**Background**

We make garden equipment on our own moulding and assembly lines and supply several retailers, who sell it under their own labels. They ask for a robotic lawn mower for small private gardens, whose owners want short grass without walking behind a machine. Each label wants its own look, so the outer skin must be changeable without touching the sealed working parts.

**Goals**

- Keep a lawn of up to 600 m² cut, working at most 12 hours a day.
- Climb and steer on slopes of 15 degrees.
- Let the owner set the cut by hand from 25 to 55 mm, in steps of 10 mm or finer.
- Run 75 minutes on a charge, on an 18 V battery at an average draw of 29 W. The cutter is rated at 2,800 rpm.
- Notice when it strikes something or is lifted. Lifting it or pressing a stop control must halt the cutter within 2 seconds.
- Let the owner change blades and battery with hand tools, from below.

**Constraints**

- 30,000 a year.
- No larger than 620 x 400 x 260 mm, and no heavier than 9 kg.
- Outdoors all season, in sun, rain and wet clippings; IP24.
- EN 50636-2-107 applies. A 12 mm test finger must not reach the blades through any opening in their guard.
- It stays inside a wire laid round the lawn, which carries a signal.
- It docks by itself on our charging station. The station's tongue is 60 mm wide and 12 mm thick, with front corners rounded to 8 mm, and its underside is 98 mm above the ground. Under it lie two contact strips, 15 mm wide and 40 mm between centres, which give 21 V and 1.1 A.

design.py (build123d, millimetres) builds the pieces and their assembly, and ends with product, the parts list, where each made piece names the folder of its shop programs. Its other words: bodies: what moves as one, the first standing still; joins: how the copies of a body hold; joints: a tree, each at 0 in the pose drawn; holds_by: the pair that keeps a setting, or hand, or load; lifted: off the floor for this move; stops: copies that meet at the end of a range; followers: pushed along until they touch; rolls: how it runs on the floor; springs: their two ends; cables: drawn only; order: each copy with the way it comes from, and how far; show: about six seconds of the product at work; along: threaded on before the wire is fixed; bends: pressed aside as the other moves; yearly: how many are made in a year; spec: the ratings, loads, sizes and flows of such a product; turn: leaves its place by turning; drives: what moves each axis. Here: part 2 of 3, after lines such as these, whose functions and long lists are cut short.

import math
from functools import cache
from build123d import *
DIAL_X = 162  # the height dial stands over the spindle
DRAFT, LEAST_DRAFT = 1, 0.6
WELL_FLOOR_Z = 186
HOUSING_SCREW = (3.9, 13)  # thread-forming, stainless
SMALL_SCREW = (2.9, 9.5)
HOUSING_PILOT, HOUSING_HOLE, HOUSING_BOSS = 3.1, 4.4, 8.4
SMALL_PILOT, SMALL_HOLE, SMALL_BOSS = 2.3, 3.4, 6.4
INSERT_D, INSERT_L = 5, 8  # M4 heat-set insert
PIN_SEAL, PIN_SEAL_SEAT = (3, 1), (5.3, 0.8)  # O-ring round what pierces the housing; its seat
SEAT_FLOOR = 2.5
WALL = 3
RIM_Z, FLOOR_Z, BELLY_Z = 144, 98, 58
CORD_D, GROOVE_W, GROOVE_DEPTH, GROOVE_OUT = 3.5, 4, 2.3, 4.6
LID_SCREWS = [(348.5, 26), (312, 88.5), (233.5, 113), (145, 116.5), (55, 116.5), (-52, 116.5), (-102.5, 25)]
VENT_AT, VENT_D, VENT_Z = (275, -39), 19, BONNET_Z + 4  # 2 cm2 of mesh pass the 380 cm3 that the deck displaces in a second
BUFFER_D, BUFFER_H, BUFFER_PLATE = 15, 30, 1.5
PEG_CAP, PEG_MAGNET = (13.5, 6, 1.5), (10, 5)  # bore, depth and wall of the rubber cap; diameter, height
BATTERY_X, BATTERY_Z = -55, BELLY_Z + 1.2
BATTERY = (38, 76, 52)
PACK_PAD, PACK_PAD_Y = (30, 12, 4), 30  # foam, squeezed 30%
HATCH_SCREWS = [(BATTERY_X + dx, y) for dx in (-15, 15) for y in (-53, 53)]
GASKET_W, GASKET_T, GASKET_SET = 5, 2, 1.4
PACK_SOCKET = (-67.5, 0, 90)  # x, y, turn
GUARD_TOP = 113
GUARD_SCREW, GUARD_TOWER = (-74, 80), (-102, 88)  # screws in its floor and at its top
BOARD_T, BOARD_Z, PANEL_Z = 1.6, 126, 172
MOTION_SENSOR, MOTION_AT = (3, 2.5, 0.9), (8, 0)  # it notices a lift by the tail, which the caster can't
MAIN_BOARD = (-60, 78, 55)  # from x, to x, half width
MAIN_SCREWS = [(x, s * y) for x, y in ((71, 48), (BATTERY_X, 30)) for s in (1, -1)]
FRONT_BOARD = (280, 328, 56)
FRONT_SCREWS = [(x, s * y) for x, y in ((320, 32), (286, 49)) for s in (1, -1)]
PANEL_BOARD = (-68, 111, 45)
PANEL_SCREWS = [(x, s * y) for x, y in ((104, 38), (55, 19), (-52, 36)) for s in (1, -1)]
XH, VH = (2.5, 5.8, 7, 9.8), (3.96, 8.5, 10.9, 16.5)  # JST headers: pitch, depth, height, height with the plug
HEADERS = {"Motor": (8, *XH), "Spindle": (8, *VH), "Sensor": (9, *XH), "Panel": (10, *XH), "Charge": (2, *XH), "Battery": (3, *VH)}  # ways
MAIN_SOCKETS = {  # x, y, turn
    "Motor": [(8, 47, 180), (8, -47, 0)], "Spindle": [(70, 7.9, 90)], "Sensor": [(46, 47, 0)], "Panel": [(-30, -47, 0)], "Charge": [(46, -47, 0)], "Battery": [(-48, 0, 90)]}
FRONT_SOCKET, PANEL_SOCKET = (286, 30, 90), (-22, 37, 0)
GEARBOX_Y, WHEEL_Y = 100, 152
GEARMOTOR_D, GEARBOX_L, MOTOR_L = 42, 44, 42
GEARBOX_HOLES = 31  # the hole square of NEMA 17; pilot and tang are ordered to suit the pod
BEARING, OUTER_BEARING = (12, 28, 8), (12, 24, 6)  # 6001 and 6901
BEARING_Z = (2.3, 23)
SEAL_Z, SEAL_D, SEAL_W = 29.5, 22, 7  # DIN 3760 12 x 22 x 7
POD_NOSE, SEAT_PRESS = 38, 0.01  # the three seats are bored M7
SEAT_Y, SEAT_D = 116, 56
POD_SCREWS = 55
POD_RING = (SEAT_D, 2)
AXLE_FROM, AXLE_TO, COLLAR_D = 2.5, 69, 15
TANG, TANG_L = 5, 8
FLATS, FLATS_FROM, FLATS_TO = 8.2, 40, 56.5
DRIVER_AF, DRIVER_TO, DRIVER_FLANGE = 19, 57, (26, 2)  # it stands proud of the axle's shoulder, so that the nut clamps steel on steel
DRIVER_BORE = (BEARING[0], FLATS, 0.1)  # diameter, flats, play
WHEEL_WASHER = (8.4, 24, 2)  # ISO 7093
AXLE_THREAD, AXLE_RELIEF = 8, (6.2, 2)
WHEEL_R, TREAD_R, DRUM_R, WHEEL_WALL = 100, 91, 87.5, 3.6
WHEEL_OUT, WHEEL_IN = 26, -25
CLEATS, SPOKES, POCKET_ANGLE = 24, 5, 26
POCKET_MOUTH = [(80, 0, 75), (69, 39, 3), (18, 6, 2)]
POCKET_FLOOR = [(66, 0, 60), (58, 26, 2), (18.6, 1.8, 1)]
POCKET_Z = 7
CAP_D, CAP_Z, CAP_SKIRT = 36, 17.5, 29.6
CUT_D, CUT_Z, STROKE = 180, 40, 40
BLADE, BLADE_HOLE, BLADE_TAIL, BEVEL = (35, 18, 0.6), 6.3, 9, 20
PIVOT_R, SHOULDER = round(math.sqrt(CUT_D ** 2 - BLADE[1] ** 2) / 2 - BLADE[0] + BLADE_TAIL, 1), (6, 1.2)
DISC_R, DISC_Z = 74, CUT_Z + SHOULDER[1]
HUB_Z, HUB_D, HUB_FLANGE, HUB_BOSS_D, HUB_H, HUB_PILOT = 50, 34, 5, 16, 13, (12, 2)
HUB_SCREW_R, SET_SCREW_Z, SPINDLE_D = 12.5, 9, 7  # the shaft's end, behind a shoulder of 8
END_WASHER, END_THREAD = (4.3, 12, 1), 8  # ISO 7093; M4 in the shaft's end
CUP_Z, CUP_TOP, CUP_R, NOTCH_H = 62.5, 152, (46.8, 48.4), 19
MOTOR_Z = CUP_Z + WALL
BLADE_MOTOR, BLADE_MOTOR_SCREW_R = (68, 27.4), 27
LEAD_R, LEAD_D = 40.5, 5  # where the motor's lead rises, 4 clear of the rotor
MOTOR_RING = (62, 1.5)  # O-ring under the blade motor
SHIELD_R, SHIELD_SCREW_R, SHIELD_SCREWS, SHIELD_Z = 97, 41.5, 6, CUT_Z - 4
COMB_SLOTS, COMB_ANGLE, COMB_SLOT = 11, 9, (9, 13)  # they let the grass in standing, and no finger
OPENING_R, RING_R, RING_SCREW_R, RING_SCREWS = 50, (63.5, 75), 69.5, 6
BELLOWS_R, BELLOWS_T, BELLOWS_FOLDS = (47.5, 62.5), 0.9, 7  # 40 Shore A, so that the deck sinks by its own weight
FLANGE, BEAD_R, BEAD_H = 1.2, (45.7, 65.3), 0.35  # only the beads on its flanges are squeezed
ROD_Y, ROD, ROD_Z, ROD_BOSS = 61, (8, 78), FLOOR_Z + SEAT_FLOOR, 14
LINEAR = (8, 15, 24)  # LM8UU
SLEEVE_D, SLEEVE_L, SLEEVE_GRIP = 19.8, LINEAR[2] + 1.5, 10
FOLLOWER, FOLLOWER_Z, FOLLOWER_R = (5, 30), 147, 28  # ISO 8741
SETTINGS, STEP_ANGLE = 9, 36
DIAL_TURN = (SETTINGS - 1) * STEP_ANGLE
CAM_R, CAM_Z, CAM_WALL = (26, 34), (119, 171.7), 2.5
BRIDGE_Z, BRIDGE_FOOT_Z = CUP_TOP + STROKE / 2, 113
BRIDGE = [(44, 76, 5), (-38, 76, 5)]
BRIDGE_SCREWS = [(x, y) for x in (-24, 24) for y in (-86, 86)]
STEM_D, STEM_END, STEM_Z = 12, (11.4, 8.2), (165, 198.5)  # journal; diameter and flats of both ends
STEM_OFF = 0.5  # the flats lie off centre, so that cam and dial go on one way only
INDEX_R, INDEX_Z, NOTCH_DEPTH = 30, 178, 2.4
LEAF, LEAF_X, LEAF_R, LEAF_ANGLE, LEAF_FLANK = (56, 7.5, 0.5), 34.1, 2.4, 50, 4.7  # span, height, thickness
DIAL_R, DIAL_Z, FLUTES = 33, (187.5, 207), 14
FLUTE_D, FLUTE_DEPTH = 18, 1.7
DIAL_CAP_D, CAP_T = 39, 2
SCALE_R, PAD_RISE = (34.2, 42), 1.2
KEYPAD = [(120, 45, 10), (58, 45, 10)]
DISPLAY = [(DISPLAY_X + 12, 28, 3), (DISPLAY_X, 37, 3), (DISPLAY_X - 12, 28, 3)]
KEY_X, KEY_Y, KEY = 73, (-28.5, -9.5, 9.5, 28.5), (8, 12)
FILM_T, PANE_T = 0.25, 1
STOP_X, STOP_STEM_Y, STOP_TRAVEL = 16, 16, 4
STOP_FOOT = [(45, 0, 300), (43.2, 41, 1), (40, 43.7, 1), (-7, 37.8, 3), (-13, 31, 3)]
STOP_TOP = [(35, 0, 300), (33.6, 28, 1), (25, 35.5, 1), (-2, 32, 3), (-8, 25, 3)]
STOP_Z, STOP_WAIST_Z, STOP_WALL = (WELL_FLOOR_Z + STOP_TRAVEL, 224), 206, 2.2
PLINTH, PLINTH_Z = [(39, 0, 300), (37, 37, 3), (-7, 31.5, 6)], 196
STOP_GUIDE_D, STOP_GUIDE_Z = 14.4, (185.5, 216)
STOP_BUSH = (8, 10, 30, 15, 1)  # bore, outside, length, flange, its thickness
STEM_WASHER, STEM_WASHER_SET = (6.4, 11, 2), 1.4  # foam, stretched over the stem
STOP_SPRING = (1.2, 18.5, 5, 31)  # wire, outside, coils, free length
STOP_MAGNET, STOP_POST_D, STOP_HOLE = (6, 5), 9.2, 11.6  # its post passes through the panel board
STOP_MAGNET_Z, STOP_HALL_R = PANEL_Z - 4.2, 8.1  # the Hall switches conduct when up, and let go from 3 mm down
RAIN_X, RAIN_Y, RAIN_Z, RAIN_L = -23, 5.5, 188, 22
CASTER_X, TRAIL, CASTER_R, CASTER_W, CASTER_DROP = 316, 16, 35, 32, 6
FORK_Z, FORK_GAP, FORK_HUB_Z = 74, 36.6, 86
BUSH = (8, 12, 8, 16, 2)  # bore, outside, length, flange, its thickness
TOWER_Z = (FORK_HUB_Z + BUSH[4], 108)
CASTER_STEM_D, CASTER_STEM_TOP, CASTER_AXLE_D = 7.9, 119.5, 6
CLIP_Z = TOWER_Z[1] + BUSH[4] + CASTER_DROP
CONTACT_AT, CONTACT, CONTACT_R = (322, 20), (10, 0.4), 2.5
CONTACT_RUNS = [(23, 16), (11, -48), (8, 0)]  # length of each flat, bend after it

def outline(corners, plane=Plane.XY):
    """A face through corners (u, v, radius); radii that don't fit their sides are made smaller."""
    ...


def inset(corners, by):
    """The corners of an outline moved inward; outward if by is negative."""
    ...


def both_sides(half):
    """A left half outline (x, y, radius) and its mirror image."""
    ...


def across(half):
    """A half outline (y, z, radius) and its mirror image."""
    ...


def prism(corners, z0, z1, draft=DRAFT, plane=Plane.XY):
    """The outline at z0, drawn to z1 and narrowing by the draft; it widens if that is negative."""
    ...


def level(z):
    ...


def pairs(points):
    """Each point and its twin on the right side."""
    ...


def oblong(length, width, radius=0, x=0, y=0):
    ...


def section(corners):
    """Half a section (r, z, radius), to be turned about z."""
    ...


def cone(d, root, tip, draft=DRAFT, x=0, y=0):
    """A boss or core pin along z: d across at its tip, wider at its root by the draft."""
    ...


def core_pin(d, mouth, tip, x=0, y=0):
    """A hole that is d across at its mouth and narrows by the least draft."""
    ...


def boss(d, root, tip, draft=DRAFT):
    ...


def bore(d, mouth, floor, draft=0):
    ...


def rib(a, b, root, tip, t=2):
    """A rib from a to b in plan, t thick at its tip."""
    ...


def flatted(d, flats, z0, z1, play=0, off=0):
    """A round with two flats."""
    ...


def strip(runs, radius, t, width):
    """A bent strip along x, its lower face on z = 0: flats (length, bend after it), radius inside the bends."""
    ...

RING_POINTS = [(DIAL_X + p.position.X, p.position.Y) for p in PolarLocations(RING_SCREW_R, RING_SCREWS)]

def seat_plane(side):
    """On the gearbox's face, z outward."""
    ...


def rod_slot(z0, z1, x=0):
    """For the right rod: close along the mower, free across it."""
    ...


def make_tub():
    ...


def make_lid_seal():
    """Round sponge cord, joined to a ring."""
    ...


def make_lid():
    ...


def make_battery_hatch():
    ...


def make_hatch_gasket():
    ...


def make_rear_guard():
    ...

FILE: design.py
# ================================================================ wheel drives
POD_SEATS = [  # diameter, from, to
    (BEARING[1] - SEAT_PRESS, 0.5, BEARING_Z[0] + BEARING[2]), (OUTER_BEARING[1] - SEAT_PRESS, BEARING_Z[1], BEARING_Z[1] + OUTER_BEARING[2]), (SEAL_D - SEAT_PRESS, SEAL_Z, SEAL_Z + SEAL_W)]


def make_drive_pod():
    face, nose = SEAT_Y - GEARBOX_Y, POD_NOSE
    (big, mouth, step), (small, start, shoulder), (seal, seal_start, lip) = [(d / 2, z0, z1) for d, z0, z1 in POD_SEATS]
    with BuildPart() as pod:
        add(prism(oblong(POD_SCREWS + 11, POD_SCREWS + 11, 5.5), face, face + WALL, 0))
        boss(SEAT_D - 0.5, face, 0, 0.6)
        bore(SEAT_D - 5.4, face + WALL, WALL, 1.5)
        revolve(section([(0, WALL), (big + 2.9, WALL), (big + 2.6, step), (small + 3, start), (small + 2.6, nose), (0, nose)]), Axis.Z)
        with PolarLocations(0, 4):
            loft([outline(oblong(length, t, 0, small + 2 + length / 2), level(z)) for z, length, t in ((WALL, 13.4, 2.6), (face + WALL, 13, 2.2), (nose - 4, 1.6, 1.8))], ruled=True)
        revolve(section([(0, 0), (big + 0.3, 0), (big, mouth), (big, step), (big - 1.1, step), (small + 0.3, start - 0.5), (small, start), (small, shoulder), (seal + 0.3, shoulder),
                         (seal, seal_start), (seal, lip), (seal - 2.5, lip), (seal - 2.6, nose), (0, nose)]), Axis.Z, mode=Mode.SUBTRACT)
        with GridLocations(GEARBOX_HOLES, GEARBOX_HOLES, 2, 2):
            bore(SMALL_HOLE, 0, WALL)
            bore(PIN_SEAL_SEAT[0], 0, PIN_SEAL_SEAT[1])
        with GridLocations(POD_SCREWS, POD_SCREWS, 2, 2):
            bore(HOUSING_HOLE, face, face + WALL)
    return pod.part


AXLE_COLLAR = (BEARING_Z[0] + BEARING[2], BEARING_Z[1])
AXLE_PROFILE = [  # radius, z
    (BEARING[0] / 2 - 0.5, AXLE_FROM), (BEARING[0] / 2, AXLE_FROM + 0.5), (BEARING[0] / 2, AXLE_COLLAR[0]), (COLLAR_D / 2, AXLE_COLLAR[0]),
    (COLLAR_D / 2, AXLE_COLLAR[1]), (BEARING[0] / 2, AXLE_COLLAR[1]), (BEARING[0] / 2, FLATS_TO - 1.5), (BEARING[0] / 2 - 0.6, FLATS_TO),
    (AXLE_RELIEF[0] / 2, FLATS_TO), (AXLE_RELIEF[0] / 2, FLATS_TO + AXLE_RELIEF[1]), (AXLE_THREAD / 2, FLATS_TO + AXLE_RELIEF[1]), (AXLE_THREAD / 2, AXLE_TO - 1), (AXLE_THREAD / 2 - 1, AXLE_TO)]


def make_axle():
    with BuildPart() as axle:
        revolve(section([(0, AXLE_FROM), *AXLE_PROFILE, (0, AXLE_TO)]), Axis.Z)
        with GridLocations(FLATS + 6, 1, 2, 1):
            add(prism(oblong(6, 20), FLATS_FROM, FLATS_TO, 0), mode=Mode.SUBTRACT)
        add(prism(oblong(20, TANG), AXLE_FROM, AXLE_FROM + TANG_L - 0.5, 0), mode=Mode.SUBTRACT)
    return axle.part


def wheel_pocket(wall):
    mouth, floor = (inset(both_sides(c), -wall * 1.15) for c in (POCKET_MOUTH, POCKET_FLOOR))
    return Solid.make_loft([outline(floor, level(POCKET_Z - wall)).outer_wire(), outline(mouth, level(WHEEL_OUT + 0.2 - wall)).outer_wire()], ruled=True)


def cleat(end):
    """One cleat, from the middle of the tread to its edge."""
    rows = ((0, WHEEL_R, 3.2, 1.7), (end * 0.8, WHEEL_R - 0.4, 2.95, 1.45), (end * 0.95, TREAD_R + 2.5, 2.85, 1.9))
    return Solid.make_loft([outline([(DRUM_R + 1, -root), (r, -tip), (r, tip), (DRUM_R + 1, root)], level(z)).outer_wire() for z, r, root, tip in rows], ruled=True)


RIM = [(DRUM_R - 0.5, WHEEL_IN), (DRUM_R, -3), (DRUM_R + 1.2, -2), (DRUM_R + 1.2, 2), (DRUM_R, 3), (DRUM_R - 0.5, WHEEL_OUT)]  # its ridge keys the tyre


def make_tyre():
    r = TREAD_R
    with BuildPart() as tyre:
        revolve(section([(r - 0.5, WHEEL_IN), (r, -1.7), (r + 1.5, -1.2), (r + 1.6, 0), (r + 1.5, 1.2), (r, 1.7), (r - 0.5, WHEEL_OUT - 2), (r - 2.5, WHEEL_OUT), (r - 8, WHEEL_OUT), (r - 8, WHEEL_IN)]), Axis.Z)
        with PolarLocations(0, CLEATS):
            add([cleat(WHEEL_OUT), cleat(WHEEL_IN).rotate(Axis.Z, 180 / CLEATS)])
        revolve(section([(0, WHEEL_IN), *RIM, (0, WHEEL_OUT)]), Axis.Z, mode=Mode.SUBTRACT)
    return tyre.part


CAP_LIP, CAP_GROOVE = CAP_SKIRT / 2 + 0.1, CAP_SKIRT / 2 + 0.5


def cap_seat(z):
    """The section of a cap's seat, from its mouth down: lead-in, lip and groove."""
    return [(CAP_LIP + 0.4, z), (CAP_LIP, z - 1), (CAP_LIP, z - 3.5), (CAP_GROOVE, z - 3.5), (CAP_GROOVE, z - 6)]


def hexagon(flats, z0, z1, radius=0, draft=0):
    return prism([(p.position.X, p.position.Y, radius) for p in PolarLocations(flats / math.sqrt(3), 6)], z0, z1, draft)


def make_wheel_driver():
    """It takes the torque off the axle's flats, and gives it to the wheel by a hexagon."""
    d, t = DRIVER_FLANGE
    with BuildPart() as driver:
        boss(d, FLATS_FROM, FLATS_FROM + t, 0)
        add(hexagon(DRIVER_AF, FLATS_FROM + t, DRIVER_TO, 1))
        add(flatted(*DRIVER_BORE[:2], FLATS_FROM, DRIVER_TO, DRIVER_BORE[2]), mode=Mode.SUBTRACT)
    return driver.part


def make_wheel():
    hub, seat, t = FLATS_FROM + DRIVER_FLANGE[1] + GEARBOX_Y - WHEEL_Y, DRIVER_TO + GEARBOX_Y - WHEEL_Y, WHEEL_WALL
    lip, recess, r = CAP_LIP, CAP_GROOVE, DRIVER_AF / 2 + 3.9
    with BuildPart() as inside:
        revolve(section([(r, WHEEL_IN), (DRUM_R - 3.4, WHEEL_IN), (DRUM_R - 4, WHEEL_OUT - t - 1.5), (80, WHEEL_OUT - t), (recess + t, CAP_Z - t), (recess + t - 0.3, seat - t), (r + 0.2, seat - t), (r, hub)]), Axis.Z)
        with PolarLocations(0, SPOKES, POCKET_ANGLE):
            add(wheel_pocket(t), mode=Mode.SUBTRACT)
            add([rib((a, 0), (b, 0), WHEEL_OUT - 2, hub + 1) for a, b in ((r - 1, r + 4), (25, DRUM_R - 2.5))], mode=Mode.SUBTRACT)
    with BuildPart() as wheel:
        revolve(section([(0, hub), (r + 0.1, hub), (r + 0.1, WHEEL_IN), *RIM,
                         (81, WHEEL_OUT), (CAP_D / 2 + 0.5, CAP_Z), *cap_seat(CAP_Z), (lip - 0.2, CAP_Z - 8), (lip - 0.3, seat), (0, seat)]), Axis.Z)
        with PolarLocations(0, SPOKES, POCKET_ANGLE):
            add(wheel_pocket(0), mode=Mode.SUBTRACT)
        add(inside.part, mode=Mode.SUBTRACT)
        add(hexagon(DRIVER_AF - 0.08, hub, seat, 1), mode=Mode.SUBTRACT)
        add(hexagon(DRIVER_AF + 1, hub, hub + 1.2, 1.5, 30), mode=Mode.SUBTRACT)  # lead-in
    return wheel.part


def snap_cap(d, crown):
    r = CAP_SKIRT / 2
    with BuildPart() as cap:
        revolve(section([(0, 0), (r - 1.4, 0), (r - 1.2, -6), (r - 0.2, -6), (r + 0.45, -4.4), (r + 0.45, -3.6), (r, -3.6), (r, 0), (d / 2, 0), *crown]), Axis.Z)
    return cap.part


def make_hub_cap():
    return snap_cap(CAP_D, [(CAP_D / 2 - 0.2, CAP_T, 1.2), (12.5, CAP_T), (12, CAP_T - 0.4), (0, CAP_T - 0.4)])


# ================================================================ cutting deck; z as in the mower, about the spindle
SHIELD_POINTS = [tuple(p.position)[:2] for p in PolarLocations(SHIELD_SCREW_R, SHIELD_SCREWS, 180 / SHIELD_SCREWS)]


def cup_form():
    return Solid.make_cone(*CUP_R, CUP_TOP - CUP_Z, level(CUP_Z))


def lead_notch():
    """It grips the motor's lead where that leaves the cup."""
    return prism(across([(LEAD_D / 2 + 1.5, CUP_TOP + 1), (LEAD_D / 2 - 0.3, CUP_TOP - NOTCH_H, 2)]), -60, -40, 0, Plane.YZ)


def make_motor_cup():
    foot, shoulder = CUP_TOP - SLEEVE_L, CUP_TOP - LINEAR[2]
    with BuildPart() as cup:
        add(cup_form())
        with Locations(pairs([(0, ROD_Y)])):
            boss(SLEEVE_D, CUP_TOP, foot)
        add([rib((x, -ROD_Y + 3), (x, ROD_Y - 3), CUP_TOP, foot, 2.2) for x in (-6.5, 6.5)])
        pad = [(5.2, CUP_TOP), (4.9, FOLLOWER_Z - 5, 4.5), (-4.9, FOLLOWER_Z - 5, 4.5), (-5.2, CUP_TOP)]
        add(prism(pad, CUP_R[0] - 2, CUP_R[1] + 14, 0, Plane.YZ) & cone(2 * (FOLLOWER_R + FOLLOWER[1] + 1), CUP_TOP, FOLLOWER_Z - 6))
        add(Solid.make_cone(CUP_R[0] - 2.7, CUP_R[1] - 2.7, CUP_TOP - MOTOR_Z, level(MOTOR_Z)), mode=Mode.SUBTRACT)
        with Locations(pairs([(0, ROD_Y)])):
            bore(LINEAR[1] - 0.09, CUP_TOP, shoulder)
            bore(LINEAR[1] - 0.09, CUP_TOP, shoulder + SLEEVE_GRIP, DRAFT)  # lead-in
            bore(ROD[0] + 3, CUP_TOP, foot)
        add([rib((3 - LEAD_R, y), (2 - CUP_R[0], y), MOTOR_Z - 0.5, MOTOR_Z + 30, 1.8) for y in (-5, 5)])  # they stand either side of the motor's lug and lead
        inner, cord = MOTOR_RING[0] / 2 - 0.3, MOTOR_RING[1]
        revolve(section([(inner, MOTOR_Z), (inner, MOTOR_Z - 0.8 * cord), (inner + 1.4 * cord, MOTOR_Z - 0.8 * cord), (inner + 1.4 * cord, MOTOR_Z)]), Axis.Z, mode=Mode.SUBTRACT)
        add(Solid.make_cylinder(FOLLOWER[0] / 2 - 0.025, 30, Plane((FOLLOWER_R + 10, 0, FOLLOWER_Z), z_dir=(1, 0, 0))), mode=Mode.SUBTRACT)
        add(lead_notch(), mode=Mode.SUBTRACT)
        bore(22.3, CUP_Z, MOTOR_Z)
        with PolarLocations(BLADE_MOTOR_SCREW_R, 3, 60):
            bore(4.5, CUP_Z, MOTOR_Z)
        with Locations(SHIELD_POINTS):
            boss(SMALL_BOSS - 0.4, MOTOR_Z, CUP_Z + 10)
            bore(SMALL_PILOT, CUP_Z, CUP_Z + 7.5)
    return cup.part


def make_bellows():
    (r, big), t = BELLOWS_R, BELLOWS_T
    low, high = CUP_Z - FLANGE / 2, FLOOR_Z - FLANGE / 2
    slope = math.atan((high - low) / BELLOWS_FOLDS / (big - r))
    across_wall, run = t / math.sin(slope), FLANGE / 2 / math.tan(slope)
    folds = [(big if k % 2 else r, low + (high - low) * k / BELLOWS_FOLDS) for k in range(1, BELLOWS_FOLDS)]
    inner = [(x, z, 0.7 + t * (x == r)) for x, z in folds]
    outer = [(x + across_wall, z, 0.7 + t * (x == big)) for x, z in folds]
    lower_bead, upper_bead = ([(x + dx, z + dz) for dx, dz in ((0.6, 0), (0.2, BEAD_H), (-0.2, BEAD_H), (-0.6, 0))] for x, z in zip(BEAD_R, (CUP_Z, FLOOR_Z)))
    with BuildPart() as bellows:
        revolve(section([(33, CUP_Z - FLANGE), (r + across_wall - run, CUP_Z - FLANGE), *outer, (big + across_wall - run, FLOOR_Z - FLANGE), (RING_R[1], FLOOR_Z - FLANGE),
                         (RING_R[1], FLOOR_Z), *upper_bead, (big + run, FLOOR_Z), *inner[::-1], (r + run, CUP_Z), *lower_bead, (33, CUP_Z)]), Axis.Z)
        with Locations(SHIELD_POINTS):
            bore(6.2, CUP_Z - FLANGE, CUP_Z)
        with PolarLocations(RING_SCREW_R, RING_SCREWS):
            bore(6.2, FLOOR_Z - FLANGE, FLOOR_Z)
    return bellows.part


def make_bellows_ring():
    top, r = FLOOR_Z - FLANGE, RING_R[1] + 1
    with BuildPart() as ring:
        revolve(section([(RING_R[0], top), (RING_R[0], top - SEAT_FLOOR), (r - 2.6, top - SEAT_FLOOR), (r - 2.4, top - 9), (r - 0.2, top - 9), (r, top - 2), (r, top)]), Axis.Z)
        with PolarLocations(RING_SCREW_R, RING_SCREWS):
            boss(6, top, FLOOR_Z, 0)
            bore(SMALL_HOLE, top - SEAT_FLOOR, FLOOR_Z)
    return ring.part


SHIELD_TOP = CUP_Z - FLANGE
SHIELD_OUTSIDE = [(50, SHIELD_TOP, 20), (SHIELD_R - 1, SHIELD_TOP - 6, 6), (SHIELD_R, SHIELD_Z)]


def make_blade_shield():
    """Its skirt reaches below the blades; the front of it is a comb."""
    top, t, (slot, height) = SHIELD_TOP, SEAT_FLOOR, COMB_SLOT
    with BuildPart() as shield:
        revolve(section([(32, top), *SHIELD_OUTSIDE, (SHIELD_R - t + 0.3, SHIELD_Z), (SHIELD_R - 1 - t, top - 5.7 - t, 3.4), (50, top - t, 17), (32, top - t)]), Axis.Z)
        with PolarLocations(0, COMB_SLOTS, -COMB_ANGLE * (COMB_SLOTS - 1) / 2, COMB_ANGLE * COMB_SLOTS):
            add(prism(across([(slot / 2, SHIELD_Z), (slot / 2 - 1, SHIELD_Z + height, 3)]), SHIELD_R - 6, SHIELD_R + 2, 0, Plane.YZ), mode=Mode.SUBTRACT)
        with Locations(SHIELD_POINTS):
            boss(6, top, CUP_Z, 0)
            bore(SMALL_HOLE, top - t, CUP_Z)
    return shield.part


HUB_PROFILE = [  # radius, z; the disc seats on z = 0
    (HUB_PILOT[0] / 2 - 0.5, -HUB_PILOT[1]), (HUB_PILOT[0] / 2, 0.5 - HUB_PILOT[1]), (HUB_PILOT[0] / 2, 0), (HUB_D / 2, 0), (HUB_D / 2, HUB_FLANGE),
    (HUB_BOSS_D / 2, HUB_FLANGE), (HUB_BOSS_D / 2, HUB_H - 0.5), (HUB_BOSS_D / 2 - 0.5, HUB_H)]


def make_disc_hub():
    with BuildPart() as hub:
        revolve(section([(SPINDLE_D / 2, -HUB_PILOT[1]), *HUB_PROFILE, (SPINDLE_D / 2, HUB_H)]), Axis.Z)
        with PolarLocations(HUB_SCREW_R, 3, 60):
            bore(4, 0, HUB_FLANGE)
        add(Solid.make_cylinder(2, HUB_BOSS_D / 2 + 0.1, Plane((0, 0, SET_SCREW_Z), z_dir=(1, 0, 0))), mode=Mode.SUBTRACT)
    return hub.part


def make_blade_disc():
    with BuildPart() as disc:
        revolve(section([(HUB_PILOT[0] / 2 + 0.1, HUB_Z), (23, HUB_Z, 8), (36, DISC_Z + WALL, 8), (DISC_R - 2.4, DISC_Z + WALL), (DISC_R - 2.3, DISC_Z + 5.5), (DISC_R - 0.2, DISC_Z + 5.5), (DISC_R, DISC_Z),
                         (35, DISC_Z, 11), (22, HUB_Z - WALL, 5), (HUB_PILOT[0] / 2 + 0.1, HUB_Z - WALL)]), Axis.Z)
        with PolarLocations(PIVOT_R, 3):
            top = DISC_Z + INSERT_L  # the inserts run through, so that the screws' shoulders seat on brass
            boss(2 * INSERT_D, DISC_Z + 1, top)
            bore(INSERT_D, top, DISC_Z)
        with PolarLocations(HUB_SCREW_R, 3, 60):
            bore(4.5, HUB_Z - WALL, HUB_Z)
    return disc.part


def make_blade():
    length, width, t = BLADE
    with BuildPart() as blade:
        with BuildSketch():
            with Locations((length / 2 - BLADE_TAIL, 0)):
                RectangleRounded(length, width, 0.5)
            Circle(BLADE_HOLE / 2, mode=Mode.SUBTRACT)
        extrude(amount=t)
        add(prism(across([(width / 2, 0), (width / 2 - t / math.tan(math.radians(BEVEL)), t)]), -length, length, 0, Plane.YZ), mode=Mode.INTERSECT)
    return blade.part


BLADE_SCREW_HEAD, BLADE_SCREW_L, BLADE_SCREW_KEY, BLADE_SCREW_NECK = (10.5, 2.6), SHOULDER[1] + INSERT_L, (3, 2), (3, 1.4)  # the neck is the thread's relief


def make_blade_screw():
    """M4 shoulder screw; the blade lies on its head at z = 0."""
    (d, h), (af, depth), (neck, relief) = BLADE_SCREW_HEAD, BLADE_SCREW_KEY, BLADE_SCREW_NECK
    with BuildPart() as screw:
        revolve(section([(0, -h), (d / 2 - 1.5, -h), (d / 2, -1), (d / 2, 0), (SHOULDER[0] / 2, 0), (SHOULDER[0] / 2, SHOULDER[1]),
                         (neck / 2, SHOULDER[1]), (neck / 2, SHOULDER[1] + relief), (2, SHOULDER[1] + relief), (2, BLADE_SCREW_L), (0, BLADE_SCREW_L)]), Axis.Z)
        with BuildSketch(level(-h)):
            RegularPolygon(af / 2, 6, major_radius=False)
        extrude(amount=depth, mode=Mode.SUBTRACT)
    return screw.part


# ================================================================ height adjustment
def ramp(drop, radius):
    """All that lies under the cam's helix, which ends in a sloping step."""
    lead, sweep_angle = STROKE * 360 / DIAL_TURN, DIAL_TURN + 18 - 3 * drop
    middle = FOLLOWER_Z - FOLLOWER[0] / 2 * math.hypot(1, lead / (2 * math.pi * (FOLLOWER_R + 0.5)))
    start = -DIAL_TURN / 2 - 9 + drop
    walls = []
    for k in range(25):
        angle = start + sweep_angle * k / 24
        z = middle + angle * lead / 360 - drop
        walls.append(Wire.make_polygon([Vector(r, 0, h).rotate(Axis.Z, angle) for r, h in ((12, 110), (radius, 110), (radius, z), (12, z))]))
    step = Solid.make_box(45, 20, 80, Plane((0, 0, 110))).rotate(Axis((0, 0, CAM_Z[0]), (1, 0, 0)), 3).rotate(Axis.Z, start + sweep_angle - 0.5)
    return Solid.make_loft(walls) - step


def make_height_cam():
    (r, big), (bottom, top), t = CAM_R, CAM_Z, CAM_WALL
    with BuildPart() as cam:
        boss(2 * r, bottom, top, 0.6)
        add(cone(2 * big - 1, bottom, top, 0.6) & ramp(0, big + 4))
        bore(2 * (r - t), bottom, top - t, 0.6)
        add(cone(2 * (big - t) - 1, bottom - 1, top, 0.6) & ramp(t, big + 2), mode=Mode.SUBTRACT)
        boss(STEM_D + 4, top - t, STEM_Z[0] - SEAT_FLOOR)
        add(flatted(*STEM_END, STEM_Z[0], top, 0.1, STEM_OFF), mode=Mode.SUBTRACT)
        bore(HOUSING_HOLE, STEM_Z[0] - SEAT_FLOOR, STEM_Z[0])
    return cam.part


def bridge_form():
    return prism(both_sides(BRIDGE), BRIDGE_Z + WALL, BRIDGE_FOOT_Z, -3)

def make_height_bridge():
    top, span = BRIDGE_Z + WALL, BRIDGE[0][1]
    with BuildPart() as bridge:
        add(bridge_form())
        add(prism(oblong(64, 2 * 93, 7), BRIDGE_FOOT_Z, BRIDGE_FOOT_Z + WALL, 0))
        add(prism(across([(span + 0.2, BRIDGE_FOOT_Z - 1), (span - WALL + 0.1, BRIDGE_Z, 2)]), -60, 60, 0, Plane.YZ), mode=Mode.SUBTRACT)
        add([rib((x, -span + 2), (x, span - 2), top - 1, top + 6) for x in (-35, 41.5)])
        # blind sockets for the rods
        roof = ROD_Z + ROD[1] + 0.5
        with Locations(pairs([(0, ROD_Y)])):
            boss(ROD_BOSS, top, roof + SEAT_FLOOR)
            bore(ROD[0], BRIDGE_Z, BRIDGE_Z + 1, 30)  # lead-in
        add([cone(ROD[0] + 0.1, BRIDGE_Z, roof, 0, 0, ROD_Y), rod_slot(BRIDGE_Z, roof)], mode=Mode.SUBTRACT)
        bore(STEM_D + 0.3, BRIDGE_Z, top)
        with Locations(BRIDGE_SCREWS):
            bore(HOUSING_HOLE, BRIDGE_FOOT_Z, BRIDGE_FOOT_Z + WALL)
        # end stops of the dial
        for side in (1, -1):
            with Locations(Rotation(0, 0, side * DIAL_TURN / 2)):
                add(prism(oblong(8, 3, 0, 17, side * 3.5), top, INDEX_Z - 0.4, 0))
        # posts round the detent leaf
        length, height, t = LEAF
        with Locations(pairs([(LEAF_X + t / 2 + 1.5, length / 2 - 3), (LEAF_X - t / 2 - 1.5, length / 2 - 7), (LEAF_X, length / 2 + 1.9)])):
            boss(3, top, top + height, 0)
    return bridge.part


def make_index_wheel():
    low, high = STEM_Z
    with BuildPart() as wheel:
        with BuildSketch(level(INDEX_Z)):
            Circle(INDEX_R)
            with PolarLocations(INDEX_R - NOTCH_DEPTH, SETTINGS, -DIAL_TURN / 2, DIAL_TURN, endpoint=True):
                Polygon((0, 0), (5, -5), (5, 5), align=None, mode=Mode.SUBTRACT)
        extrude(amount=WALL)
        boss(STEM_D, INDEX_Z, CAM_Z[1], 0.6)
        boss(STEM_D - 0.1, INDEX_Z + WALL, WELL_FLOOR_Z + 6, 0.6)
        add([flatted(*STEM_END, low, CAM_Z[1], 0, STEM_OFF), flatted(*STEM_END, WELL_FLOOR_Z + 6, high, 0, STEM_OFF)])
        revolve(section([(8.6, BRIDGE_Z + WALL), (11, BRIDGE_Z + WALL), (11, INDEX_Z), (8.6, INDEX_Z)]), Axis.Z)  # thrust ring
        add(prism(oblong(7, 4, 0, 17), BRIDGE_Z + WALL + 0.4, INDEX_Z, 0))  # stop lug
        add([core_pin(HOUSING_PILOT + 0.1, high, INDEX_Z + 2), core_pin(HOUSING_PILOT + 0.1, low, INDEX_Z + 0.5)], mode=Mode.SUBTRACT)
    return wheel.part


LEAF_ARM = LEAF[0] / 2 - LEAF_FLANK * math.cos(math.radians(LEAF_ANGLE)) - (2 * LEAF_R + LEAF[2]) * math.sin(math.radians(LEAF_ANGLE))
LEAF_RUNS = [(LEAF_ARM, LEAF_ANGLE), (LEAF_FLANK, -2 * LEAF_ANGLE), (LEAF_FLANK, LEAF_ANGLE), (LEAF_ARM, 0)]


def make_detent_leaf():
    with BuildPart() as leaf:
        add(strip(LEAF_RUNS, LEAF_R, LEAF[2], LEAF[1]))
    return leaf.part


def make_dial():
    (bottom, top), r, hub = DIAL_Z, DIAL_R, STEM_END[0] / 2 + 2.6
    seat, web, floor, foot = top - CAP_T, STEM_Z[1] + SEAT_FLOOR, top - CAP_T - 6.6, WELL_FLOOR_Z + 6
    with BuildPart() as dial:
        revolve(section([(0, web), (hub - 0.1, web), (hub, floor), (CAP_SKIRT / 2, floor), *cap_seat(seat)[::-1], (DIAL_CAP_D / 2 + 0.2, seat), (DIAL_CAP_D / 2 + 0.3, top - 0.4),
                         (21.5, top - 1.2), (23, top - 0.8), (r - 2, top - 3, 1.5), (r - 0.05, bottom + 2), (r, bottom), (r - 3.9, bottom), (r - 5.7, top - 4.4, 1.5),
                         (17.8, top - 4.4), (17.6, floor - 2.4), (hub, floor - 2.4), (hub - 0.1, foot), (0, foot)]), Axis.Z)
        with PolarLocations(r + FLUTE_D / 2 - FLUTE_DEPTH, FLUTES, 180 / FLUTES):
            bore(FLUTE_D, top, bottom, 6)
        add(prism([(23.6, -1.3), (27.5, 0), (23.6, 1.3)], top - 3, top - 0.5, 0))  # pointer
        add(flatted(*STEM_END, foot, STEM_Z[1], 0.1, STEM_OFF), mode=Mode.SUBTRACT)
        bore(HOUSING_HOLE, STEM_Z[1], web)
    return dial.part


def make_dial_cap():
    return snap_cap(DIAL_CAP_D, [(DIAL_CAP_D / 2 - 0.1, CAP_T, 0.5), (0, CAP_T)])


# ================================================================ keypad, stop button, rain pins
def make_keypad_film():
    with BuildPart() as film:
        with BuildSketch():
            add(outline(both_sides(KEYPAD)))
            add(outline(both_sides(DISPLAY)), mode=Mode.SUBTRACT)
            with Locations([(KEY_X, y) for y in KEY_Y]):
                RectangleRounded(KEY[0] + 1, KEY[1] + 1, 3.5, mode=Mode.SUBTRACT)
        extrude(amount=FILM_T)
    return film.part


def make_display_pane():
    with BuildPart() as pane:
        extrude(outline(inset(both_sides(DISPLAY), -1.8)), PANE_T)
    return pane.part


def make_key_mat():
    ceiling = WELL_FLOOR_Z - WALL
    with BuildPart() as mat:
        add(prism(oblong(20, 80, 3, KEY_X), ceiling, PANEL_Z, 2))
        add(prism(oblong(15.5, 75.5, 1.5, KEY_X), PANEL_Z, ceiling - 1.2, 2), mode=Mode.SUBTRACT)
        with Locations([(KEY_X, y) for y in KEY_Y]):
            add(prism(oblong(*KEY, 3), ceiling, WELL_FLOOR_Z + PAD_RISE + 1.3, 2))
            boss(4, ceiling - 1, PANEL_Z + 5.25)
        extrude(outline(oblong(19, 79, 2.5, KEY_X), level(ceiling)) - outline(oblong(17, 77, 1.5, KEY_X), level(ceiling)), 0.5)  # sealing bead
    return mat.part


def make_stop_button():
    (bottom, top), t = STOP_Z, STOP_WALL
    outside = [(STOP_FOOT, 0, bottom), (STOP_FOOT, 0.5, STOP_WAIST_Z), (STOP_TOP, -0.7, top - 1), (STOP_TOP, 0.5, top)]  # outline, set in by, height
    inside = [(STOP_FOOT, t, bottom), (STOP_FOOT, t + 0.5, STOP_WAIST_Z - 0.6), (STOP_TOP, t - 0.7, top - t - 0.6)]
    with BuildPart() as button:
        for rows, mode in ((outside, Mode.ADD), (inside, Mode.SUBTRACT)):
            loft([outline(inset(both_sides(c), by), level(z)) for c, by, z in rows], ruled=True, mode=mode)
        with Locations(pairs([(STOP_X, STOP_STEM_Y)])):
            boss(STOP_BUSH[0] - 0.75, top - t, STOP_GUIDE_Z[0], 0.52)
            bore(HOUSING_PILOT - 0.4, STOP_GUIDE_Z[0], top - 4.3, 0.52)
    return button.part


STOP_SPRING_L = STOP_Z[1] - STOP_WALL - 0.6 - PLINTH_Z


def make_stop_spring():
    wire, outside, *_ = STOP_SPRING
    with BuildPart() as spring:
        boss(outside, 0, STOP_SPRING_L, 0)
        bore(outside - 2 * wire, 0, STOP_SPRING_L)
    return spring.part


def make_stop_yoke():
    top, (d, height) = STOP_GUIDE_Z[0], STOP_MAGNET
    with BuildPart() as yoke:
        with BuildSketch(level(top)):
            SlotCenterToCenter(2 * STOP_STEM_Y, 14, rotation=90)
        extrude(amount=-SEAT_FLOOR)
        boss(STOP_POST_D, top - 1, STOP_MAGNET_Z)
        bore(d + 0.1, STOP_MAGNET_Z, STOP_MAGNET_Z + height)
        bore(d - 1.6, top, STOP_MAGNET_Z + height, 1)
        with Locations(pairs([(0, STOP_STEM_Y)])):
            bore(HOUSING_HOLE, top - SEAT_FLOOR, top)
    return yoke.part


RAIN_HEAD, RAIN_THREAD, RAIN_KEY = [(3, 0), (3, 0.8), (2.4, 1.7), (1.6, 2.2)], 8, (2, 1.3)


def make_rain_pin():
    with BuildPart() as pin:
        revolve(section([(0, -RAIN_L), (1.5, -RAIN_L), (1.5, 0), *RAIN_HEAD, (0, RAIN_HEAD[-1][1])]), Axis.Z)
        with BuildSketch(level(RAIN_HEAD[-1][1])):
            RegularPolygon(RAIN_KEY[0] / 2, 6, major_radius=False)
        extrude(amount=-RAIN_KEY[1], mode=Mode.SUBTRACT)
    return pin.part


# ================================================================ caster and contacts; z as in the mower, about the stem
def make_caster_fork():
    top, half = FORK_Z + WALL, FORK_GAP / 2
    with BuildPart() as fork:
        add(prism(across([(half + 3.9, top, 0), (half + 3.1, CASTER_R - 10)]), -40, 20, 0, Plane.YZ))
        add(prism([(14, top), (-TRAIL + 5, CASTER_R - 9, 7), (-TRAIL - 8, CASTER_R - 9, 7), (-TRAIL - 11, top)], -30, 30, 0, Plane.XZ), mode=Mode.INTERSECT)
        add(prism(across([(half + 0.1, CASTER_R - 11), (half - 0.5, FORK_Z, 2)]), -40, 20, 0, Plane.YZ), mode=Mode.SUBTRACT)
        boss(CASTER_STEM_D + 6, top, FORK_HUB_Z)
        add([rib((0, 0), end, top - 1, top + 5) for end in ((-24, 0), (0, half), (0, -half))])
        for mouth in (FORK_Z, FORK_HUB_Z):
            bore(CASTER_STEM_D - 0.14, mouth, (FORK_Z + FORK_HUB_Z) / 2, 0.6)
        add(Solid.make_cylinder(CASTER_AXLE_D / 2 + 0.05, 60, Plane((-TRAIL, -30, CASTER_R), z_dir=(0, 1, 0))), mode=Mode.SUBTRACT)
    return fork.part


def make_caster_wheel():
    r, w = CASTER_R, CASTER_W / 2
    half = [(CASTER_AXLE_D / 2 + 0.12, 3), (CASTER_AXLE_D / 2 + 0.28, w + 1.8), (5.8, w + 1.8), (6.1, 1.5, 1.5), (r - 4.2, 1.5, 1.5), (r - 3.9, w), (r - 2.2, w), (r - 0.5, w - 3, 4)]
    with BuildPart() as wheel:
        revolve(section([*half, (r, 1.5), (r, -1.5), *[(c[0], -c[1], *c[2:]) for c in half[::-1]]]), Axis.Z)
        with PolarLocations(0, 6):
            add([rib((5, 0), (r - 3, 0), 0, side * (w - 3), 1.6) for side in (1, -1)])
    return wheel.part


CLIPS = {5: (11, 0.7), 7: (14, 0.9)}  # DIN 6799: outside and thickness, by the groove


def grooved_pin(d, start, end, head, groove_d, groove_z):
    """A headed pin from start to end with a groove for a DIN 6799 clip."""
    width = CLIPS[groove_d][1] + 0.05
    with BuildPart() as pin:
        revolve(section([(0, start - head[1]), (head[0] / 2 - 0.5, start - head[1]), (head[0] / 2, start - head[1] + 0.5), (head[0] / 2, start), (d / 2, start), (d / 2, groove_z),
                         (groove_d / 2, groove_z), (groove_d / 2, groove_z + width), (d / 2, groove_z + width), (d / 2, end - 0.5), (d / 2 - 0.5, end), (0, end)]), Axis.Z)
    return pin.part


STEM_PIN = (CASTER_STEM_D, FORK_Z, CASTER_STEM_TOP, (12, 2.5), 7, CLIP_Z)
AXLE_PIN = (CASTER_AXLE_D, -FORK_GAP / 2 - 3.4, FORK_GAP / 2 + 6.5, (10, 2), 5, FORK_GAP / 2 + 3.6)


def make_caster_stem():
    return grooved_pin(*STEM_PIN)


def make_caster_axle():
    return grooved_pin(*AXLE_PIN)


CONTACT_HOLE_X = 8


def make_charging_contact():
    with BuildPart() as contact:
        add(strip(CONTACT_RUNS, CONTACT_R, CONTACT[1], CONTACT[0]))
        with Locations((CONTACT_HOLE_X, 0)):
            bore(3.2, 0, CONTACT[1])
    return contact.part


# ================================================================ boards; x and y as in the mower
def board_blank(size, holes):
    x0, x1, half = size
    with BuildPart() as board:
        with BuildSketch():
            with Locations(((x0 + x1) / 2, 0)):
                RectangleRounded(x1 - x0, 2 * half, 4)
            with Locations(holes):
                Circle(1.6, mode=Mode.SUBTRACT)
        extrude(amount=BOARD_T)
    return board.part


def make_main_board():
    with BuildPart() as board:
        add(board_blank(MAIN_BOARD, MAIN_SCREWS))
        for kind in ("Battery", "Spindle"):
            with Locations(MAIN_SOCKETS[kind][0][:2]), GridLocations(1, VH[0], 1, HEADERS[kind][0]):
                bore(1.7, 0, BOARD_T)
    return board.part


def make_front_board():
    return board_blank(FRONT_BOARD, FRONT_SCREWS)


def make_panel_board():
    with BuildPart() as board:
        add(board_blank(PANEL_BOARD, PANEL_SCREWS + pairs([(RAIN_X, RAIN_Y)])))
        with Locations((STOP_X, 0)):
            bore(STOP_HOLE, 0, BOARD_T)
    return board.part


# ================================================================ bought parts, to their sizes
def turned(corners):
    with BuildPart() as part:
        revolve(section(corners), Axis.Z)
    return part.part


def make_ring(bore_d, outside, height):
    return turned([(bore_d / 2, 0), (outside / 2, 0), (outside / 2, height), (bore_d / 2, height)])


def make_bearing(bore_d, outside, width):
    """Its inner and its outer ring."""
    r, middle, c = bore_d / 2, bore_d / 2 + (outside - bore_d) / 6, 0.3
    return turned([(r + c, 0), (middle, 0), (middle, width), (r + c, width), (r, width - c), (r, c)]), make_ring(2 * middle + 0.1, outside, width)


def make_pin(d, length):
    c = min(d / 10, length / 10)
    return turned([(0, 0), (d / 2 - c, 0), (d / 2, c), (d / 2, length - c), (d / 2 - c, length), (0, length)])


def make_screw(d, length, head_d, head_h, point=0.12, crown=0.55):
    with BuildPart() as screw:
        revolve(section([(0, -length), (d / 2 - min(point, 0.4) * d, -length), (d / 2, point * d - length), (d / 2, 0), (head_d / 2, 0), (head_d / 2, head_h * (1 - crown)), (head_d / 2 - head_h * crown * 0.85, head_h), (0, head_h)]), Axis.Z)
        with BuildSketch(level(head_h)):
            RegularPolygon(d * 0.33, 6, major_radius=False)
        extrude(amount=-0.55 * head_h, mode=Mode.SUBTRACT)
    return screw.part


def make_tapping_screw(d, length):
    return make_screw(d, length, 1.9 * d, 0.83 * d, 0.8, 0.43)


def make_nut(d, flats, height, collar):
    with BuildPart() as nut:
        with BuildSketch():
            RegularPolygon(flats / 2, 6, major_radius=False)
        extrude(amount=height)
        if collar:
            boss(0.8 * flats, height, height + collar, 15)
        bore(d, 0, height + collar)
    return nut.part


def make_set_screw():
    with BuildPart() as screw:
        revolve(section([(0, -4), (1.5, -4), (2, -3.5), (2, 0), (0, 0)]), Axis.Z)
        with BuildSketch():
            RegularPolygon(1, 6, major_radius=False)
        extrude(amount=-1.5, mode=Mode.SUBTRACT)
    return screw.part


def make_clip(groove_d):
    with BuildPart() as clip:
        with BuildSketch():
            Circle(CLIPS[groove_d][0] / 2)
            Circle(groove_d / 2, mode=Mode.SUBTRACT)
            with Locations((groove_d, 0)):
                Rectangle(2 * groove_d, 0.85 * groove_d, mode=Mode.SUBTRACT)
        extrude(amount=CLIPS[groove_d][1])
    return clip.part


def make_o_ring(bore_d, cord):
    with BuildPart() as ring:
        Torus((bore_d + cord) / 2, cord / 2)
    return ring.part


def make_shaft_seal():
    """Its lip, which faces the weather, is toward z = 0."""
    r, big = BEARING[0] / 2, SEAL_D / 2
    return turned([(r, 1.2), (r + 1.5, 0.6), (r + 2.5, 1.5), (r + 2.5, SEAL_W - 1.5), (big - 1.6, SEAL_W - 1.5), (big - 1.6, 0), (big, 0), (big, SEAL_W), (r + 0.4, SEAL_W), (r + 1, 3)])


def make_end_cap(d, depth, t):
    """Its mouth is on z = 0."""
    return turned([(d / 2, 0), (d / 2 + t, 0), (d / 2 + t, depth + t, 2), (0, depth + t), (0, depth), (d / 2, depth, 1)])


def make_linear_bearing():
    (bore_d, outside, length), c = LINEAR, 0.5
    r, big = bore_d / 2 + 0.02, outside / 2
    return turned([(r, 0), (big - c, 0), (big, c), (big, length - c), (big - c, length), (r, length)])


def make_pack_pad():
    with BuildPart() as pad:
        Box(*PACK_PAD, align=(Align.CENTER, Align.CENTER, Align.MIN))
    return pad.part


def make_bush(bore_d, outside, length, flange, t):
    """Its flange stands on z = 0."""
    return turned([(bore_d / 2, t - length), (outside / 2 - 0.4, t - length), (outside / 2, t + 0.5 - length), (outside / 2, 0), (flange / 2, 0), (flange / 2, t), (bore_d / 2, t)])


GEARBOX_POINTS = [tuple(p.position)[:2] for p in GridLocations(GEARBOX_HOLES, GEARBOX_HOLES, 2, 2)]
MOTOR_POINTS = [tuple(p.position)[:2] for p in PolarLocations(BLADE_MOTOR_SCREW_R, 3, 60)]


def make_gearmotor():
    end = -GEARBOX_L - MOTOR_L
    with BuildPart() as case:
        with BuildSketch():
            Rectangle(GEARMOTOR_D, GEARMOTOR_D)
            Circle(26.5, mode=Mode.INTERSECT)
            Circle(4.05, mode=Mode.SUBTRACT)
        extrude(amount=-8)
        r = GEARMOTOR_D / 2 - 0.1
        revolve(section([(0, end - 2), (r - 2, end - 2), (r - 2, end + 6), (r, end + 6), (r, -GEARBOX_L - 1), (r - 1, -GEARBOX_L - 1), (r - 1, -GEARBOX_L), (r, -GEARBOX_L), (r, 0),
                         (BEARING[1] / 2 - 0.05, 0), (BEARING[1] / 2 - 0.05, 2), (11.5, 2), (11.5, 0), (4.05, 0), (4.05, -12), (0, -12)]), Axis.Z)
        with Locations(GEARBOX_POINTS):
            bore(3, 0, -7)
    return case.part


def make_gearmotor_shaft():
    with BuildPart() as shaft:
        revolve(section([(0, -11.9), (4, -11.9), (4, 2), (0, 2)]), Axis.Z)
        add(flatted(8, TANG - 0.06, 2, AXLE_FROM + TANG_L - 1).rotate(Axis.Z, 90))
    return shaft.part


def make_blade_motor():
    """The stator on its base; z = 0 is the mounting face."""
    d, height = BLADE_MOTOR
    with BuildPart() as stator:
        revolve(section([(4.05, -2), (11, -2), (11, 0), (d / 2, 0), (d / 2, 8), (12, 8), (12, 10.5), (28.5, 10.5), (28.5, height - 4.5), (10, height - 4.5), (10, height - 2.6), (4.05, height - 2.6)]), Axis.Z)
        add(prism(oblong(14, 7, 2, 4 - LEAD_R), 0, 8, 0))  # the lug that the lead leaves by
        with Locations(MOTOR_POINTS):
            bore(4, 0, 6.5)
    return stator.part


SHAFT_TIP = HUB_Z - HUB_PILOT[1] + 0.5 - MOTOR_Z  # short of the hub's end, so that the screw draws the hub against the shoulder


def make_blade_rotor():
    d, height = BLADE_MOTOR
    tip, flat, shoulder, end = SHAFT_TIP, HUB_Z + SET_SCREW_Z - MOTOR_Z, HUB_Z + HUB_H - MOTOR_Z, SPINDLE_D / 2 - 0.01
    with BuildPart() as rotor:
        revolve(section([(0, tip), (end - 0.5, tip), (end, tip + 0.5), (end, shoulder), (4, shoulder), (4, height - 2.5), (29, height - 2.5), (29, 9), (d / 2, 9), (d / 2, height, 2.5), (0, height)]), Axis.Z)
        add(prism(oblong(2, 8, 0, SPINDLE_D / 2 + 0.5), flat - 2.2, flat + 2.2, 0), mode=Mode.SUBTRACT)
        bore(4, tip, tip + END_THREAD)
    return rotor.part


def make_buffer():
    """A rubber-metal buffer: its socket plate, its rubber and its stud plate."""
    r, h, t = BUFFER_D / 2, BUFFER_H, BUFFER_PLATE
    return (turned([(2, 0), (r, 0), (r, t), (3.5, t), (3.5, 8), (0, 8), (0, 7), (2, 7)]),
            turned([(3.5, t), (r, t), (r, h - t), (0, h - t), (0, 8), (3.5, 8)]),
            turned([(0, h - t), (r, h - t), (r, h), (2, h), (2, h + 7.5), (1.5, h + 8), (0, h + 8)]))


def make_insert(length):
    return turned([(2, -length), (INSERT_D / 2, -length), (INSERT_D / 2, 0), (2, 0)])


def make_battery():
    with BuildPart() as pack:
        Box(*BATTERY, align=(Align.CENTER, Align.CENTER, Align.MIN))
        fillet(pack.edges().filter_by(Axis.Y), 4)
        fillet(pack.faces().filter_by(Axis.Y).edges(), 2)
    return pack.part


def make_motion_sensor():
    with BuildPart() as sensor:
        Box(*MOTION_SENSOR, align=(Align.CENTER, Align.CENTER, Align.MIN))
    return sensor.part


def make_socket(kind):
    ways, pitch, depth, height, _ = HEADERS[kind]
    with BuildPart() as socket:
        extrude(outline(oblong((ways + 1) * pitch, depth)), height)
        extrude(outline(oblong((ways + 1) * pitch - 1.6, depth - 1.6), level(2)), height, mode=Mode.SUBTRACT)
        extrude(outline(oblong(1.2, 2, 0, pitch * (ways - 1) / 2, depth / 2), level(3)), height, mode=Mode.SUBTRACT)  # keyway
    return socket.part


def make_plug(kind):
    ways, pitch, depth, _, height = HEADERS[kind]
    with BuildPart() as plug:
        extrude(outline(oblong((ways + 1) * pitch - 1.6, depth - 1.6), level(2)), height - 2)
        extrude(outline(oblong(1, 1.4, 0, pitch * (ways - 1) / 2, depth / 2 - 0.8), level(3.2)), height - 3.2)
    return plug.part


def make_ring_terminal():
    with BuildPart() as terminal:
        with BuildSketch():
            Circle(3)
            with Locations((-5, 0)):
                Rectangle(10, 3)
            Circle(1.6, mode=Mode.SUBTRACT)
        extrude(amount=0.6)
        add(Solid.make_cylinder(1.6, 6, Plane((-7, 0, 1.7), z_dir=(-1, 0, 0))))
    return terminal.part


# ================================================================ places
DOWN = Rotation(180, 0, 0)
DRIVES = [seat_plane(side).location for side in (1, -1)]
SPINDLE, CASTER = Location((DIAL_X, 0, 0)), Location((CASTER_X, 0, 0))
CASTER_AXLE = Location((CASTER_X - TRAIL, 0, CASTER_R), (-90, 0, 0))
PIVOTS = [SPINDLE * p for p in PolarLocations(PIVOT_R, 3)]
WHEEL_Z = WHEEL_Y - GEARBOX_Y
PAD_Z = WELL_FLOOR_Z + PAD_RISE
CONTACT_Z = FLOOR_Z - CONTACT[1]
NUT_H = 2.4  # ISO 4032 M3
TERMINAL_Z = FLOOR_Z + WALL + NUT_H


def at(points, z):
    return [Location((p[0], p[1], z)) for p in points]


def circle(radius, count, z, start):
    return [SPINDLE * Pos(0, 0, z) * p for p in PolarLocations(radius, count, start)]


def sockets(kind):
    places = [Location((x, y, BOARD_Z + BOARD_T), turn) for x, y, turn in MAIN_SOCKETS[kind] + [FRONT_SOCKET] * (kind == "Sensor")]
    places += [Location((*PACK_SOCKET[:2], BATTERY_Z + BATTERY[2]), PACK_SOCKET[2])] * (kind == "Battery")
    return places + [Location((*PANEL_SOCKET[:2], PANEL_Z - BOARD_T)) * DOWN] * (kind == "Panel")


if __name__ == "__main__":
    housing_screw, small_screw = make_tapping_screw(*HOUSING_SCREW), make_tapping_screw(*SMALL_SCREW)
    button_screw, cap_screw, pan_screw = make_screw(4, 8, 7.6, 2.2, crown=0.85), make_screw(3, 8, 5.5, 3, crown=0.1), make_screw(3, 12, 5.6, 2.4)
    wheel_nut, small_nut, wheel_washer = make_nut(AXLE_THREAD, 13, 6.8, 2.4), make_nut(3, 5.5, 2.4, 1.6), make_ring(*WHEEL_WASHER)
    insert = make_insert(INSERT_L)
    inner_bearing, outer_bearing, plain_nut = make_bearing(*BEARING), make_bearing(*OUTER_BEARING), make_nut(3, 5.5, NUT_H, 0)
    pod, axle, wheel, hub_cap, shaft_seal, pod_ring = make_drive_pod(), make_axle(), make_wheel(), make_hub_cap(), make_shaft_seal(), make_o_ring(*POD_RING)
    gearmotor, gearmotor_shaft, blade, blade_screw, rod = make_gearmotor(), make_gearmotor_shaft(), make_blade(), make_blade_screw(), make_pin(*ROD)
    bush, contact, terminal, rain_pin, stop_spring = make_bush(*BUSH), make_charging_contact(), make_ring_terminal(), make_rain_pin(), make_stop_spring()
    (buffer_socket, buffer_rubber, buffer_stud), tyre, wheel_driver = make_buffer(), make_tyre(), make_wheel_driver()
    pin_seal, stem_washer, stop_bush, linear_bearing = make_o_ring(*PIN_SEAL), make_ring(*STEM_WASHER), make_bush(*STOP_BUSH), make_linear_bearing()
    peg_magnet, peg_cap, pack_pad = make_pin(*PEG_MAGNET), make_end_cap(*PEG_CAP), make_pack_pad()
    socket, plug = {k: make_socket(k) for k in HEADERS}, {k: make_plug(k) for k in HEADERS}
    assembly = Compound(children=[
        Location() * make_tub(),  # Tub-1
        Location() * make_lid(),  # Lid-1
        Pos(0, 0, RIM_Z - GROOVE_DEPTH / 2) * make_lid_seal(),  # Lid seal-1
        *[p * housing_screw for p in at(pairs(LID_SCREWS), RIM_Z + WALL)],  # Lid screw
        Pos(*VENT_AT, VENT_Z) * make_pin(VENT_D + 6, 0.3),  # Vent membrane-1
        Pos(BATTERY_X, 0, BATTERY_Z) * make_battery(),  # Battery-1
        *[p * pack_pad for p in at(pairs([(BATTERY_X, PACK_PAD_Y)]), BATTERY_Z + BATTERY[2])],  # Battery pad
        Pos(BATTERY_X, 0, BELLY_Z - GASKET_SET / 2 - GASKET_T / 2) * make_hatch_gasket(),  # Hatch gasket-1
        Location() * make_battery_hatch(),  # Battery hatch-1
        *[p * DOWN * housing_screw for p in at(HATCH_SCREWS, BELLY_Z - GASKET_SET - WALL)],  # Hatch screw
        Location() * make_rear_guard(),  # Rear guard-1
        *[p * DOWN * housing_screw for p in at(pairs([GUARD_SCREW]), BELLY_Z - WALL) + at(pairs([GUARD_TOWER]), GUARD_TOP - WALL)],  # Guard screw
        *[d * pod for d in DRIVES],  # Drive pod
        *[d * Pos(0, 0, SEAT_Y - GEARBOX_Y - 0.375 * POD_RING[1]) * pod_ring for d in DRIVES],  # Pod seal
        *[d * Pos(0, 0, SEAT_Y - GEARBOX_Y + WALL) * p * housing_screw for d in DRIVES for p in GridLocations(POD_SCREWS, POD_SCREWS, 2, 2)],  # Pod screw
        *[d * gearmotor for d in DRIVES],  # Wheel gearmotor
        *[d * gearmotor_shaft for d in DRIVES],  # Gearmotor output
        *[d * p * cap_screw for d in DRIVES for p in at(GEARBOX_POINTS, WALL)],  # Gearmotor screw, thread lock
        *[d * p * pin_seal for d in DRIVES for p in at(GEARBOX_POINTS, PIN_SEAL_SEAT[1] / 2)],  # Gearmotor seal
        *[d * Pos(0, 0, BEARING_Z[0]) * inner_bearing[0] for d in DRIVES],  # Inboard 2RS bearing inner ring
        *[d * Pos(0, 0, BEARING_Z[0]) * inner_bearing[1] for d in DRIVES],  # Inboard 2RS bearing outer ring
        *[d * Pos(0, 0, BEARING_Z[1]) * outer_bearing[0] for d in DRIVES],  # Outboard 2RS bearing inner ring
        *[d * Pos(0, 0, BEARING_Z[1]) * outer_bearing[1] for d in DRIVES],  # Outboard 2RS bearing outer ring
        *[d * Pos(0, 0, SEAL_Z + SEAL_W) * DOWN * shaft_seal for d in DRIVES],  # Shaft seal
        *[d * axle for d in DRIVES],  # Axle
        *[d * wheel_driver for d in DRIVES],  # Wheel driver
        *[d * Pos(0, 0, WHEEL_Z) * wheel for d in DRIVES],  # Wheel
        *[d * Pos(0, 0, WHEEL_Z) * tyre for d in DRIVES],  # Tyre
        *[d * Pos(0, 0, DRIVER_TO) * wheel_washer for d in DRIVES],  # Wheel washer
        *[d * Pos(0, 0, DRIVER_TO + WHEEL_WASHER[2]) * wheel_nut for d in DRIVES],  # Wheel nut
        *[d * Pos(0, 0, WHEEL_Z + CAP_Z) * hub_cap for d in DRIVES],  # Hub cap
        *[p * rod for p in at(pairs([(DIAL_X, ROD_Y)]), ROD_Z)],  # Guide rod
        *[p * linear_bearing for p in at(pairs([(DIAL_X, ROD_Y)]), CUP_TOP - LINEAR[2])],  # Linear bearing
        SPINDLE * make_motor_cup(),  # Motor cup-1
        SPINDLE * Pos(0, 0, MOTOR_Z - 0.4 * MOTOR_RING[1]) * make_o_ring(*MOTOR_RING),  # Motor seal-1
        SPINDLE * Location((FOLLOWER_R, 0, FOLLOWER_Z), (0, 90, 0)) * make_pin(*FOLLOWER),  # Follower pin-1
        SPINDLE * Pos(0, 0, MOTOR_Z) * make_blade_motor(),  # Blade motor stator-1
        SPINDLE * Pos(0, 0, MOTOR_Z) * make_blade_rotor(),  # Blade motor rotor-1
        *[SPINDLE * p * DOWN * button_screw for p in at(MOTOR_POINTS, CUP_Z)],  # Motor screw, thread lock
        SPINDLE * make_bellows(),  # Bellows-1
        SPINDLE * make_bellows_ring(),  # Bellows ring-1
        *[p * DOWN * small_screw for p in at(RING_POINTS, FLOOR_Z - FLANGE - SEAT_FLOOR)],  # Ring screw
        SPINDLE * make_blade_shield(),  # Blade shield-1
        *[SPINDLE * p * DOWN * small_screw for p in at(SHIELD_POINTS, CUP_Z - FLANGE - SEAT_FLOOR)],  # Shield screw
        SPINDLE * Pos(0, 0, HUB_Z) * make_disc_hub(),  # Disc hub-1
        SPINDLE * Location((SPINDLE_D / 2 + 3.5, 0, HUB_Z + SET_SCREW_Z), (0, 90, 0)) * make_set_screw(),  # Hub set screw, thread lock-1
        SPINDLE * Pos(0, 0, HUB_Z - HUB_PILOT[1]) * DOWN * make_ring(*END_WASHER),  # Hub washer-1
        SPINDLE * Pos(0, 0, HUB_Z - HUB_PILOT[1] - END_WASHER[2]) * DOWN * button_screw,  # Hub end screw, thread lock-1
        SPINDLE * make_blade_disc(),  # Blade disc-1
        *[p * DOWN * button_screw for p in circle(HUB_SCREW_R, 3, HUB_Z - WALL, 60)],  # Disc screw, thread lock
        *[p * Pos(0, 0, DISC_Z + INSERT_L) * insert for p in PIVOTS],  # Disc insert
        *[p * Pos(0, 0, CUT_Z) * blade for p in PIVOTS],  # Blade
        *[p * Pos(0, 0, CUT_Z) * blade_screw for p in PIVOTS],  # Blade screw, thread lock
        SPINDLE * make_height_bridge(),  # Height bridge-1
        *[SPINDLE * p * housing_screw for p in at(BRIDGE_SCREWS, BRIDGE_FOOT_Z + WALL)],  # Bridge screw
        SPINDLE * make_height_cam(),  # Height cam-1
        SPINDLE * make_index_wheel(),  # Index wheel-1
        SPINDLE * Pos(0, 0, STEM_Z[0] - SEAT_FLOOR) * DOWN * housing_screw,  # Cam screw-1
        SPINDLE * Plane((LEAF_X + LEAF[2] / 2, -LEAF[0] / 2, BRIDGE_Z + WALL + LEAF[1] / 2), x_dir=(0, 1, 0), z_dir=(-1, 0, 0)).location * make_detent_leaf(),  # Detent leaf spring-1
        SPINDLE * Pos(0, 0, WELL_FLOOR_Z + 3.55) * make_o_ring(STEM_D, 1.5),  # Stem seal-1
        SPINDLE * make_dial(),  # Dial-1
        SPINDLE * Pos(0, 0, STEM_Z[1] + SEAT_FLOOR) * housing_screw,  # Dial screw-1
        SPINDLE * Pos(0, 0, DIAL_Z[1] - CAP_T) * make_dial_cap(),  # Dial cap-1
        CASTER * Pos(0, 0, TOWER_Z[0]) * DOWN * bush,  # Caster bush-1
        CASTER * Pos(0, 0, TOWER_Z[1]) * bush,  # Caster bush-2
